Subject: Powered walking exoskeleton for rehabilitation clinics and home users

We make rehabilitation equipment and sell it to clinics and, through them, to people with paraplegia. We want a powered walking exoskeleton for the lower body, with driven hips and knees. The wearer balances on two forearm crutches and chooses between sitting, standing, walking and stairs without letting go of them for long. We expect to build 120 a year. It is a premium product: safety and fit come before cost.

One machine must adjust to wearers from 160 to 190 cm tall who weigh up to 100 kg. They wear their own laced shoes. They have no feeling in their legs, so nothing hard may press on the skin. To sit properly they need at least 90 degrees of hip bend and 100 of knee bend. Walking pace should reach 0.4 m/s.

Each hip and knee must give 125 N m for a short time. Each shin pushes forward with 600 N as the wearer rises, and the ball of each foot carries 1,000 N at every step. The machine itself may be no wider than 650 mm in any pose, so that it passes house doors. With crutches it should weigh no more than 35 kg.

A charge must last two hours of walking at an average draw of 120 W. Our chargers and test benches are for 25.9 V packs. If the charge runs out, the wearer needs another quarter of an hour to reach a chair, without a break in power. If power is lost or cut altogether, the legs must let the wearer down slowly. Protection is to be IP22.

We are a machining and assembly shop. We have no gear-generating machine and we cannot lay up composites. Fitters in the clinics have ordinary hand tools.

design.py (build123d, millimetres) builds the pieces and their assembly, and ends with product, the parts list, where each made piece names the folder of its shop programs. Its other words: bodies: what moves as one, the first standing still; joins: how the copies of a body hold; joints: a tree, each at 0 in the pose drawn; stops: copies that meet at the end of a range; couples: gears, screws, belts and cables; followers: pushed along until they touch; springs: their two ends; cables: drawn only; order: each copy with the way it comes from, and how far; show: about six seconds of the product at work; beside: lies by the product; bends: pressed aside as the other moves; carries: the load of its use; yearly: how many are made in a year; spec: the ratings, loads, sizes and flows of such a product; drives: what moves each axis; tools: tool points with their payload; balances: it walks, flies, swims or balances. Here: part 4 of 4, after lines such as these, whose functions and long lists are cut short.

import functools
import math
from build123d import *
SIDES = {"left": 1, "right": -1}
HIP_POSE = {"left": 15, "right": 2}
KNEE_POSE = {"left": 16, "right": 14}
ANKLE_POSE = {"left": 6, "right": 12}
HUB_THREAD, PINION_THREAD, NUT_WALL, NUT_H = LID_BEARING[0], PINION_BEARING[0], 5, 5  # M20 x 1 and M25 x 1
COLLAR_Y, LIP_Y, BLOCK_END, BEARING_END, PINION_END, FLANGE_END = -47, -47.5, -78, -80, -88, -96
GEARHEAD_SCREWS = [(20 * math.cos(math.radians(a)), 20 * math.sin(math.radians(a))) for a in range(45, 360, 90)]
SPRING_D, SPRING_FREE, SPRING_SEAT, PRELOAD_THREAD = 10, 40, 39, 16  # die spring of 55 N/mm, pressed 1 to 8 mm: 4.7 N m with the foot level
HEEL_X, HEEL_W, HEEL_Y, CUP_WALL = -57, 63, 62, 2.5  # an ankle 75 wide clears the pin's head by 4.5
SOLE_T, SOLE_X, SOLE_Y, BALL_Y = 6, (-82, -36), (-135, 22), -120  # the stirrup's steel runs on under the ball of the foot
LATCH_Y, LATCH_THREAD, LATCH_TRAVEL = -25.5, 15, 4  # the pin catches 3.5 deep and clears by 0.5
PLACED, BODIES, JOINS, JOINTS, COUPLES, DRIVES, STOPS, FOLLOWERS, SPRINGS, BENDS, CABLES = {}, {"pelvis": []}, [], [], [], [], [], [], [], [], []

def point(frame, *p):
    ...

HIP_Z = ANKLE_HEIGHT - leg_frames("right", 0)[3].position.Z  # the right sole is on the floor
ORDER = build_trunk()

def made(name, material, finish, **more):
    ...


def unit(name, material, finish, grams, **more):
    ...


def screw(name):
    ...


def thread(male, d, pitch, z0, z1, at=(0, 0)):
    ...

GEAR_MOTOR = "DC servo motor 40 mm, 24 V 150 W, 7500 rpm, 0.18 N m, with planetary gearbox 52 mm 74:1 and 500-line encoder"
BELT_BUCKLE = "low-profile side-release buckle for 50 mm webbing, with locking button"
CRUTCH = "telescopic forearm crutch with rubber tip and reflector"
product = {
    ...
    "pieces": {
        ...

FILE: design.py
        **made("Bevel pinion", "case-hardening steel 16MnCr5", "steel", threads=[thread(True, PINION_THREAD, 1, PINION_END, BEARING_END)]),
        **made("Stop lug", "alloy steel 42CrMo4", "blackened steel"),
        **made("Preload nut", "steel C45", "blackened steel", threads=[thread(False, HUB_THREAD, 1, 0, NUT_H)]),
        **made("Pinion nut", "steel C45", "blackened steel", threads=[thread(False, PINION_THREAD, 1, 0, NUT_H)]),
        **made("Bearing spacer", "aluminium 6061-T6", "aluminium"),
        **made("Inner spacer", "steel C45", "steel"),
        **made("Magnet carrier", "brass C360", "brass"),
        **made("Motor block", "aluminium 7075-T6", "aluminium"),
        **made("Motor flange", "aluminium 7075-T6", "aluminium"),
        **made("Servo board", "FR4", "green plastic"),
        **made("Angle board", "FR4", "green plastic"),
        **made("Left thigh shell", "PC-ABS", "#26282c plastic"),
        **made("Right thigh shell", "PC-ABS", "#26282c plastic"),
        **made("Left calf shell", "PC-ABS", "#26282c plastic"),
        **made("Right calf shell", "PC-ABS", "#26282c plastic"),
        **made("Thigh inner shell", "PC-ABS", "#26282c plastic"),
        **made("Calf inner shell", "PC-ABS", "#26282c plastic"),
        **made("Thigh guide", "aluminium 7075-T6", "black anodised"),
        **made("Slider guide", "aluminium 7075-T6", "black anodised"),
        **made("Left thigh slider", "aluminium 7075-T6", "black anodised"),
        **made("Right thigh slider", "aluminium 7075-T6", "black anodised"),
        **made("Left shank bar", "aluminium 7075-T6", "black anodised"),
        **made("Right shank bar", "aluminium 7075-T6", "black anodised"),
        **made("Cheek liner", "acetal (POM)", "black plastic"),
        **made("Spring plunger", "phosphor bronze", "bronze"),
        **made("Ankle pin", "stainless steel 420", "stainless steel"),
        **made("Left stirrup", "stainless steel 420", "stainless steel"),
        **made("Right stirrup", "stainless steel 420", "stainless steel"),
        **made("Left footplate", "PA6-GF30", "white plastic"),
        **made("Right footplate", "PA6-GF30", "white plastic"),
        **made("Tilt cover", "PA12", "black plastic"),
        **made("Tilt board", "FR4", "green plastic"),
        **made("Pack base", "PC-ABS V0", "#26282c plastic"),
        **made("Pack lid", "PC-ABS V0", "#26282c plastic"),
        **made("Switch panel", "PA12", "black plastic"),
        **made("Battery tray", "foam", "dark grey foam"),
        **made("Battery cushion", "foam", "dark grey foam"),
        **made("Power board", "FR4", "green plastic"),
        **made("Main board", "FR4", "green plastic"),
        **made("Back pad", "fabric", "#34363b fabric"),
        **made("Belly pad", "fabric", "#34363b fabric"),
        **made("Wing pad", "fabric", "#34363b fabric"),
        **made("Left thigh pad", "fabric", "#34363b fabric"),
        **made("Right thigh pad", "fabric", "#34363b fabric"),
        **made("Lower thigh pad", "fabric", "#34363b fabric"),
        **made("Shin pad", "fabric", "#34363b fabric"),
        **made("Tibia pad", "fabric", "#34363b fabric"),
        **made("Chest strap", "fabric", "#17181a fabric", flexible=True),
        **made("Waist strap", "fabric", "#17181a fabric", flexible=True),
        **made("Upper thigh strap", "fabric", "#17181a fabric", flexible=True),
        **made("Lower thigh strap", "fabric", "#17181a fabric", flexible=True),
        **made("Calf strap", "fabric", "#17181a fabric", flexible=True),
        **made("Wrist strap", "fabric", "#17181a fabric", flexible=True),
        **made("Hip pad", "fabric", "#34363b fabric"),
        **made("Upright pad", "fabric", "#34363b fabric"),
        **made("Bolster", "fabric", "#34363b fabric"),
        **made("Upper strap holder", "aluminium 7075-T6", "black anodised"),
        **made("Lower strap holder", "aluminium 7075-T6", "black anodised"),
        **made("Bracket arm", "aluminium 7075-T6", "black anodised"),
        **made("Bracket ring", "aluminium 7075-T6", "grey anodised aluminium"),
        **made("Shin shell", "PA12", "black plastic"),
        **made("Wrist case", "PA12", "black plastic"),
        **made("Wrist back", "PA12", "black plastic"),
        **made("Wrist board", "FR4", "green plastic"),
        **made("Wrist window", "acrylic", "clear"),
        "Main bearing outer ring": unit("angular contact ball bearing 71812, 60 x 78 x 10", "bearing steel", "ground steel", 58),
        "Main bearing inner ring": unit("angular contact ball bearing 71812, 60 x 78 x 10", "bearing steel", "ground steel", 44),
        "Lid bearing outer ring": unit("taper roller bearing 32904, 20 x 37 x 12", "bearing steel", "ground steel", 19),
        "Lid bearing inner ring": unit("taper roller bearing 32904, 20 x 37 x 12", "bearing steel", "ground steel", 37),
        "Pinion bearing outer ring": unit("angular contact ball bearing 71905, 25 x 42 x 9, sealed", "bearing steel", "ground steel", 26),
        "Pinion bearing inner ring": unit("angular contact ball bearing 71905, 25 x 42 x 9, sealed", "bearing steel", "ground steel", 16),
        "Output seal": unit("slim rotary shaft seal G 70 x 78 x 5, nbr", "rubber NBR", "black rubber", 6),
        "Cap seal": unit("O-ring 34 x 1.5, nbr 70", "rubber NBR", "black rubber", 0.25),
        "Gearhead case": unit(GEAR_MOTOR, "steel", "steel", 420, threads=[thread(False, 5, 0.8, FLANGE_END, FLANGE_END - 10, at) for at in GEARHEAD_SCREWS]),
        "Gearhead carrier": unit(GEAR_MOTOR, "steel", "steel", 350),
        "Motor stator": unit(GEAR_MOTOR, "steel", "black paint", 370),
        "Motor rotor": unit(GEAR_MOTOR, "steel", "copper", 110),
        "Motor encoder": unit(GEAR_MOTOR, "plastic", "black plastic", 20),
        "Backlash shim": unit("shim ring DIN 988 25 x 35 x 0.5", "steel", "steel", 1.8),
        "Gap pad": unit("thermal gap pad 40 x 36 x 3.5, self-adhesive, 3 W/mK", "silicone", "#8fa3c0 rubber", 12),
        "Sensor magnet": unit("disc magnet 6 x 3, magnetised across", "NdFeB", "nickel", 0.6),
        "Lid dowel": {"bought": "ISO2338 3x10"},
        "Block dowel": {"bought": "ISO2338 4x14"},
        "Hub dowel": {"bought": "ISO2338 5x35"},
        "Swivel pin": {"bought": "ISO2338 6x70"},
        "Gear screw": screw("ISO4762 M6x12"),
        "Lug screw": screw("ISO4762 M6x16"),
        "Gearhead screw": screw("ISO4762 M5x12"),
        "Flange screw": screw("ISO4762 M4x40"),
        "Block screw": screw("ISO4762 M5x20"),
        "Rim screw": screw("ISO7380 M4x12"),
        "Sensor screw": screw("ISO4762 M2.5x6"),
        "Board screw": screw("ISO4762 M3x8"),
        "Shell screw": screw("ISO7380 M3x25"),
        "Short shell screw": screw("ISO7380 M3x12"),
        "Clip screw": screw("ISO7380 M4x8"),
        "Guide screw": screw("ISO4762 M4x18"),
        "Thigh guide screw": screw("ISO4762 M4x25"),
        "Lock screw": screw("ISO7380 M8x16"),
        "Knee screw": screw("ISO10642 M6x22"),
        "Hip screw": screw("ISO7380 M6x18"),
        "Upright screw": screw("ISO10642 M6x25"),
        "Band screw": screw("ISO7380 M6x30"),
        "Upper anchor screw": screw("ISO7380 M6x12"),
        "Lower anchor screw": screw("ISO7380 M6x30"),
        "Upper holder screw": screw("ISO7380 M5x16"),
        "Lower holder screw": screw("ISO7380 M5x22"),
        "Arm screw": screw("ISO10642 M5x20"),
        "Swivel set screw": screw("ISO4026 M4x8"),
        "Sole screw": screw("ISO10642 M4x8"),
        "Pin screw": screw("ISO7380 M5x10"),
        "Preload screw": screw("ISO4026 M12x12"),
        "Stop screw": screw("ISO4026 M8x25"),
        "Jam nut": screw("ISO4035 M8"),
        "Mount screw": screw("ISO10642 M5x25"),
        "Pack screw": screw("ISO7380 M4x10"),
        "Pack board screw": screw("TAPPING 2.9x9.5"),
        "Tilt screw": screw("ISO7380 M3x20"),
        "Wrist screw": screw("TAPPING 2.2x9.5"),
        "Shell insert": {"bought": "INSERT M3x6"},
        "Swivel insert": {"bought": "INSERT M4x6"},
        "Pack insert": {"bought": "INSERT M4x8"},
        "Mount insert": {"bought": "INSERT M5x10"},
        "Pin washer": unit("large washer ISO 7093 M5", "stainless steel", "stainless steel", 1.5),
        "Upper spacer": unit("spacer sleeve 5.3 x 10 x 3", "aluminium", "aluminium", 0.5),
        "Lower spacer": unit("spacer sleeve 5.3 x 10 x 10", "aluminium", "aluminium", 1.5),
        "Tilt spacer": unit("spacer sleeve 3.2 x 6 x 3", "nylon", "white plastic", 0.1),
        "Swivel spacer": unit("spacer sleeve 6.2 x 8 x 17.5", "stainless steel", "stainless steel", 2.8),
        "Ankle bush": unit("wrapped composite bush 10 x 12 x 8", "mild steel strip with sintered bronze and PTFE lining", "tin-plated steel", 2.1),
        "Left ankle spring": unit(f"die spring 10 x 5, free length {SPRING_FREE}, 55 N/mm, compression", "spring steel", "#7a4a21 paint", 12),
        "Right ankle spring": unit(f"die spring 10 x 5, free length {SPRING_FREE}, 55 N/mm, compression", "spring steel", "#7a4a21 paint", 12),
        "Bracket latch": unit("sprung index bolt M8x1 with 15 mm thread, 4 mm pin and 4 mm stroke, knob 18", "zinc steel", "black plastic", 12, threads=[thread(True, 8, 1, 0, LATCH_THREAD)]),
        "Cable boot": unit("rubber sleeve grommet for a 16 mm hole, 2.5 mm panel and 7 mm cable, 22 long", "rubber", "black rubber", 2.5, flexible=True),
        "Cable clip": unit("nylon P-clip for 7 mm cable, 10 wide, for an M4 screw", "pa66", "black plastic", 0.65, flexible=True),
        "Plug grommet": unit("rubber grommet, blind, for a 16 mm hole, 2.5 mm panel, pierced for 7 mm cable", "rubber", "black rubber", 1, flexible=True),
        "Cable grommet": unit("rubber grommet, blind, for a 10 mm hole, 2.5 mm panel, pierced for 7 mm cable", "rubber", "black rubber", 0.4, flexible=True),
        "Pack grommet": unit("rubber grommet, blind, for a 10 mm hole, 4 mm panel, pierced for 7 mm cable", "rubber", "black rubber", 0.5, flexible=True),
        "Lead grommet": unit("rubber grommet, blind, for a 10 mm hole, 4 mm panel, pierced for 3 mm cable", "rubber", "black rubber", 0.5, flexible=True),
        "Seam cord": unit("closed-cell silicone foam sealing cord 2 mm, cut to length", "silicone foam", "black rubber", 0.7, flexible=True),
        "Vent membrane": unit("self-adhesive acoustic vent 32 mm, IP67", "ePTFE", "black plastic", 0.1, flexible=True),
        "Cable tie": unit("nylon tie 3.6 wide, 180 N, drawn tight and cut flush", "pa66", "black plastic", 0.3, flexible=True),
        "Lead tie": unit("nylon tie 3.6 wide, 180 N, drawn tight and cut flush", "pa66", "black plastic", 0.3, flexible=True),
        "Bus plug": unit("keyed connector Micro-Fit+, 12 way, 12.5 A a pin, header and plug", "nylon", "black plastic", 4.5),
        "Motor plug": unit("keyed connector XT30, 30 A peak, socket and plug", "nylon", "#e0b020 plastic", 2),
        "Battery plug": unit("keyed connector XT60, 60 A peak, socket and plug", "nylon", "#e0b020 plastic", 7),
        "Signal plug": unit("keyed connector JST PH, 4 way, 2 A, header and plug", "nylon", "white plastic", 0.6),
        "Link plug": unit("keyed connector JST PH, 8 way, 2 A, header and plug", "nylon", "white plastic", 1),
        "Sensor plug": unit("keyed connector JST SH, 4 way, header and plug", "nylon", "white plastic", 0.2),
        "Buckle socket 38": unit("low-profile side-release buckle for 38 mm webbing, with ladder lock", "pom", "#2c2d31 plastic", 6),
        "Buckle plug 38": unit("low-profile side-release buckle for 38 mm webbing, with ladder lock", "pom", "#2c2d31 plastic", 6),
        "Buckle socket 50": unit(BELT_BUCKLE, "pom", "#2c2d31 plastic", 10),
        "Buckle plug 50": unit(BELT_BUCKLE, "pom", "#2c2d31 plastic", 10),
        "Buckle button 50": unit(BELT_BUCKLE, "pom", "#c8202a plastic", 1.5),
        "Strap slide": unit("three-bar strap slide 50 mm, acetal", "pom", "#2c2d31 plastic", 3),
        "Wrist buckle": unit("ladder-lock buckle for 20 mm webbing, acetal", "pom", "#2c2d31 plastic", 2),
        "Main battery": unit("lithium-ion battery 7S4P, 25.9 V 10 Ah, 80 A, 100 A peak, with fuse, protection board and thermistor", "cells in shrink sleeve", "#2f5fa8 plastic", 1400),
        "Reserve battery": unit("lithium-polymer battery 7S, 25.9 V 2 Ah, 60 A, 100 A peak, with fuse, protection board and thermistor", "cells in shrink sleeve", "#8a8f96 plastic", 350),
        "Key switch": unit("tact switch 4.2 x 3.2 with round key cap, 7.1 high, surface mount, 16 V 50 mA", "nylon", "black plastic", 0.1),
        "Power switch": unit("rectangular rocker switch 21 x 15, cut-out 19.2 x 13, 1-pole, 6 A, sealed IP65", "nylon", "black plastic", 4),
        "Stop button": unit("latching mushroom stop push switch 16 mm, normally closed, 30 V 3 A, sealed IP65", "nylon", "#8c1d18 plastic", 12, threads=[thread(True, 16, 1, 0, -10)]),
        "Stop button nut": unit("panel nut M16x1", "brass", "nickel", 2, threads=[thread(False, 16, 1, 0, 2.5)]),
        "Charge socket": unit("DC panel socket 5.5 x 2.1, 5 A, sealed IP68 with or without its plug", "brass", "nickel", 5, threads=[thread(True, 8, 1, 0, -8)]),
        "Charge socket nut": unit("panel nut M8x1", "brass", "nickel", 1, threads=[thread(False, 8, 1, 0, 2.5)]),
        "Crutch": unit(CRUTCH, "aluminium", "#2a2b2e paint", 600),
        "Crutch reflector": unit(CRUTCH, "acrylic", "#c8202a plastic", 2),
    },
    "bodies": BODIES,
    "joins": JOINS,
    "joints": JOINTS,
    "stops": STOPS,
    "couples": COUPLES,
    "followers": FOLLOWERS,
    "springs": SPRINGS,
    "bends": BENDS,
    "drives": DRIVES,
    "tools": [{"on": "Pelvic band-1", "at": [0, 0, HIP_Z], "payload_kg": 100}],  # the wearer, who is held by all eight straps and stands on his own bones
    "balances": True,  # it walks; the balancing is the wearer's, on crutches
    # Rails. VBAT 25.9 V (29.4 full), 54 A while standing up: the main battery, or the reserve when that is spent. Transistors on the power board
    # change over without a break, and start softly. The main battery is dropped at 18.7 V and taken back only at 24.5 V, which is after charging.
    # LEG1 and LEG2, 30 A each: VBAT behind a relay, a fuse and a clamp for returned energy.
    # VSW 2 A: the main battery through a diode and the power switch, and the reserve only once the main one is dropped;
    # it feeds 3.3 V 1 A on the main board and 5 V 1 A on each servo board.
    # ENABLE: VSW through the stop button and a transistor that the main board's latching watchdog holds on. It feeds every relay and gate driver.
    # Legs: one 7 mm cable from the power board to each hip's servo board, and one on to the knee's. Eight ETFE cores of 0.75 mm2, 1.5 across, lie round
    # a quad of 0.25 mm2 (VSW, ENABLE, CAN pair). Each has a contact of its own: four make a pole of 3 mm2, and bear 6.8 A each at a leg's 27.
    # At both bus plugs of each servo board a TVS pair (24 V standoff, 44 V clamp) guards the CAN lines
    # Each motor (6 A rated, 23 A peak): a synchronous bridge on its servo board, by a 3 mm lead. Without ENABLE a relay there puts 0.47 ohm across it,
    # so that 100 N m folds the joint at about 50 degrees a second. The boards in the pack are lacquered against damp
    # Each motor encoder and angle sensor: a 2 mm lead to its servo board. Tilt sensor: a 3 mm lead to the main board, which also carries the beeper.
    # Power switch, stop button and charge socket (29.4 V 2 A; charging blocks the drives): 2.5 mm leads to the power board. Wrist unit: coin cell and radio.
    "cables": CABLES,
    "order": ORDER,
    "show": [{"move": {f"{name} {joint}": angle - pose for name, angles in zip(SIDES, stride) for joint, angle, pose
                       in zip(("hip", "knee", "ankle"), angles, (HIP_POSE[name], KNEE_POSE[name], ANKLE_POSE[name]))}, "seconds": seconds}
             for *stride, seconds in [((22, 4, 2), (-14, 14, 14), 0.6), ((4, 8, 5), (24, 62, 12), 0.6), ((-14, 14, 14), (22, 4, 2), 0.6), ((24, 62, 12), (4, 8, 5), 0.6),
                                      ((22, 4, 2), (-14, 14, 14), 0.6), ((4, 8, 5), (70, 88, 12), 0.9), ((4, 8, 5), (4, 8, 5), 0.7), ((80, 85, 5), (80, 85, 5), 1.3),
                                      ((15, 16, 6), (2, 14, 12), 1.3)]],
    "carries": [{"on": ["Right footplate-1"], "newtons": 1000}],
    "beside": ["Crutch-1", "Crutch-2", "Crutch reflector-1", "Crutch reflector-2"],  # in use they are in the wearer's hands
    "spec": {"grams": 32000,
             "volts": 25.9, "watts": 120, "run_hours": 2, "ip": 22,
             "loads": [{"joint": "left hip", "newton_metres": 125}, {"joint": "left knee", "newton_metres": 125}, {"on": "Shin shell-1", "newtons": 600, "way": [0, -1, 0]},
                       {"on": "Right stirrup-1", "newtons": 1000, "way": [0, 0, 1], "at": point(PLACED["Right footplate"][0], -HEEL_X, BALL_Y, 0)}]},
}
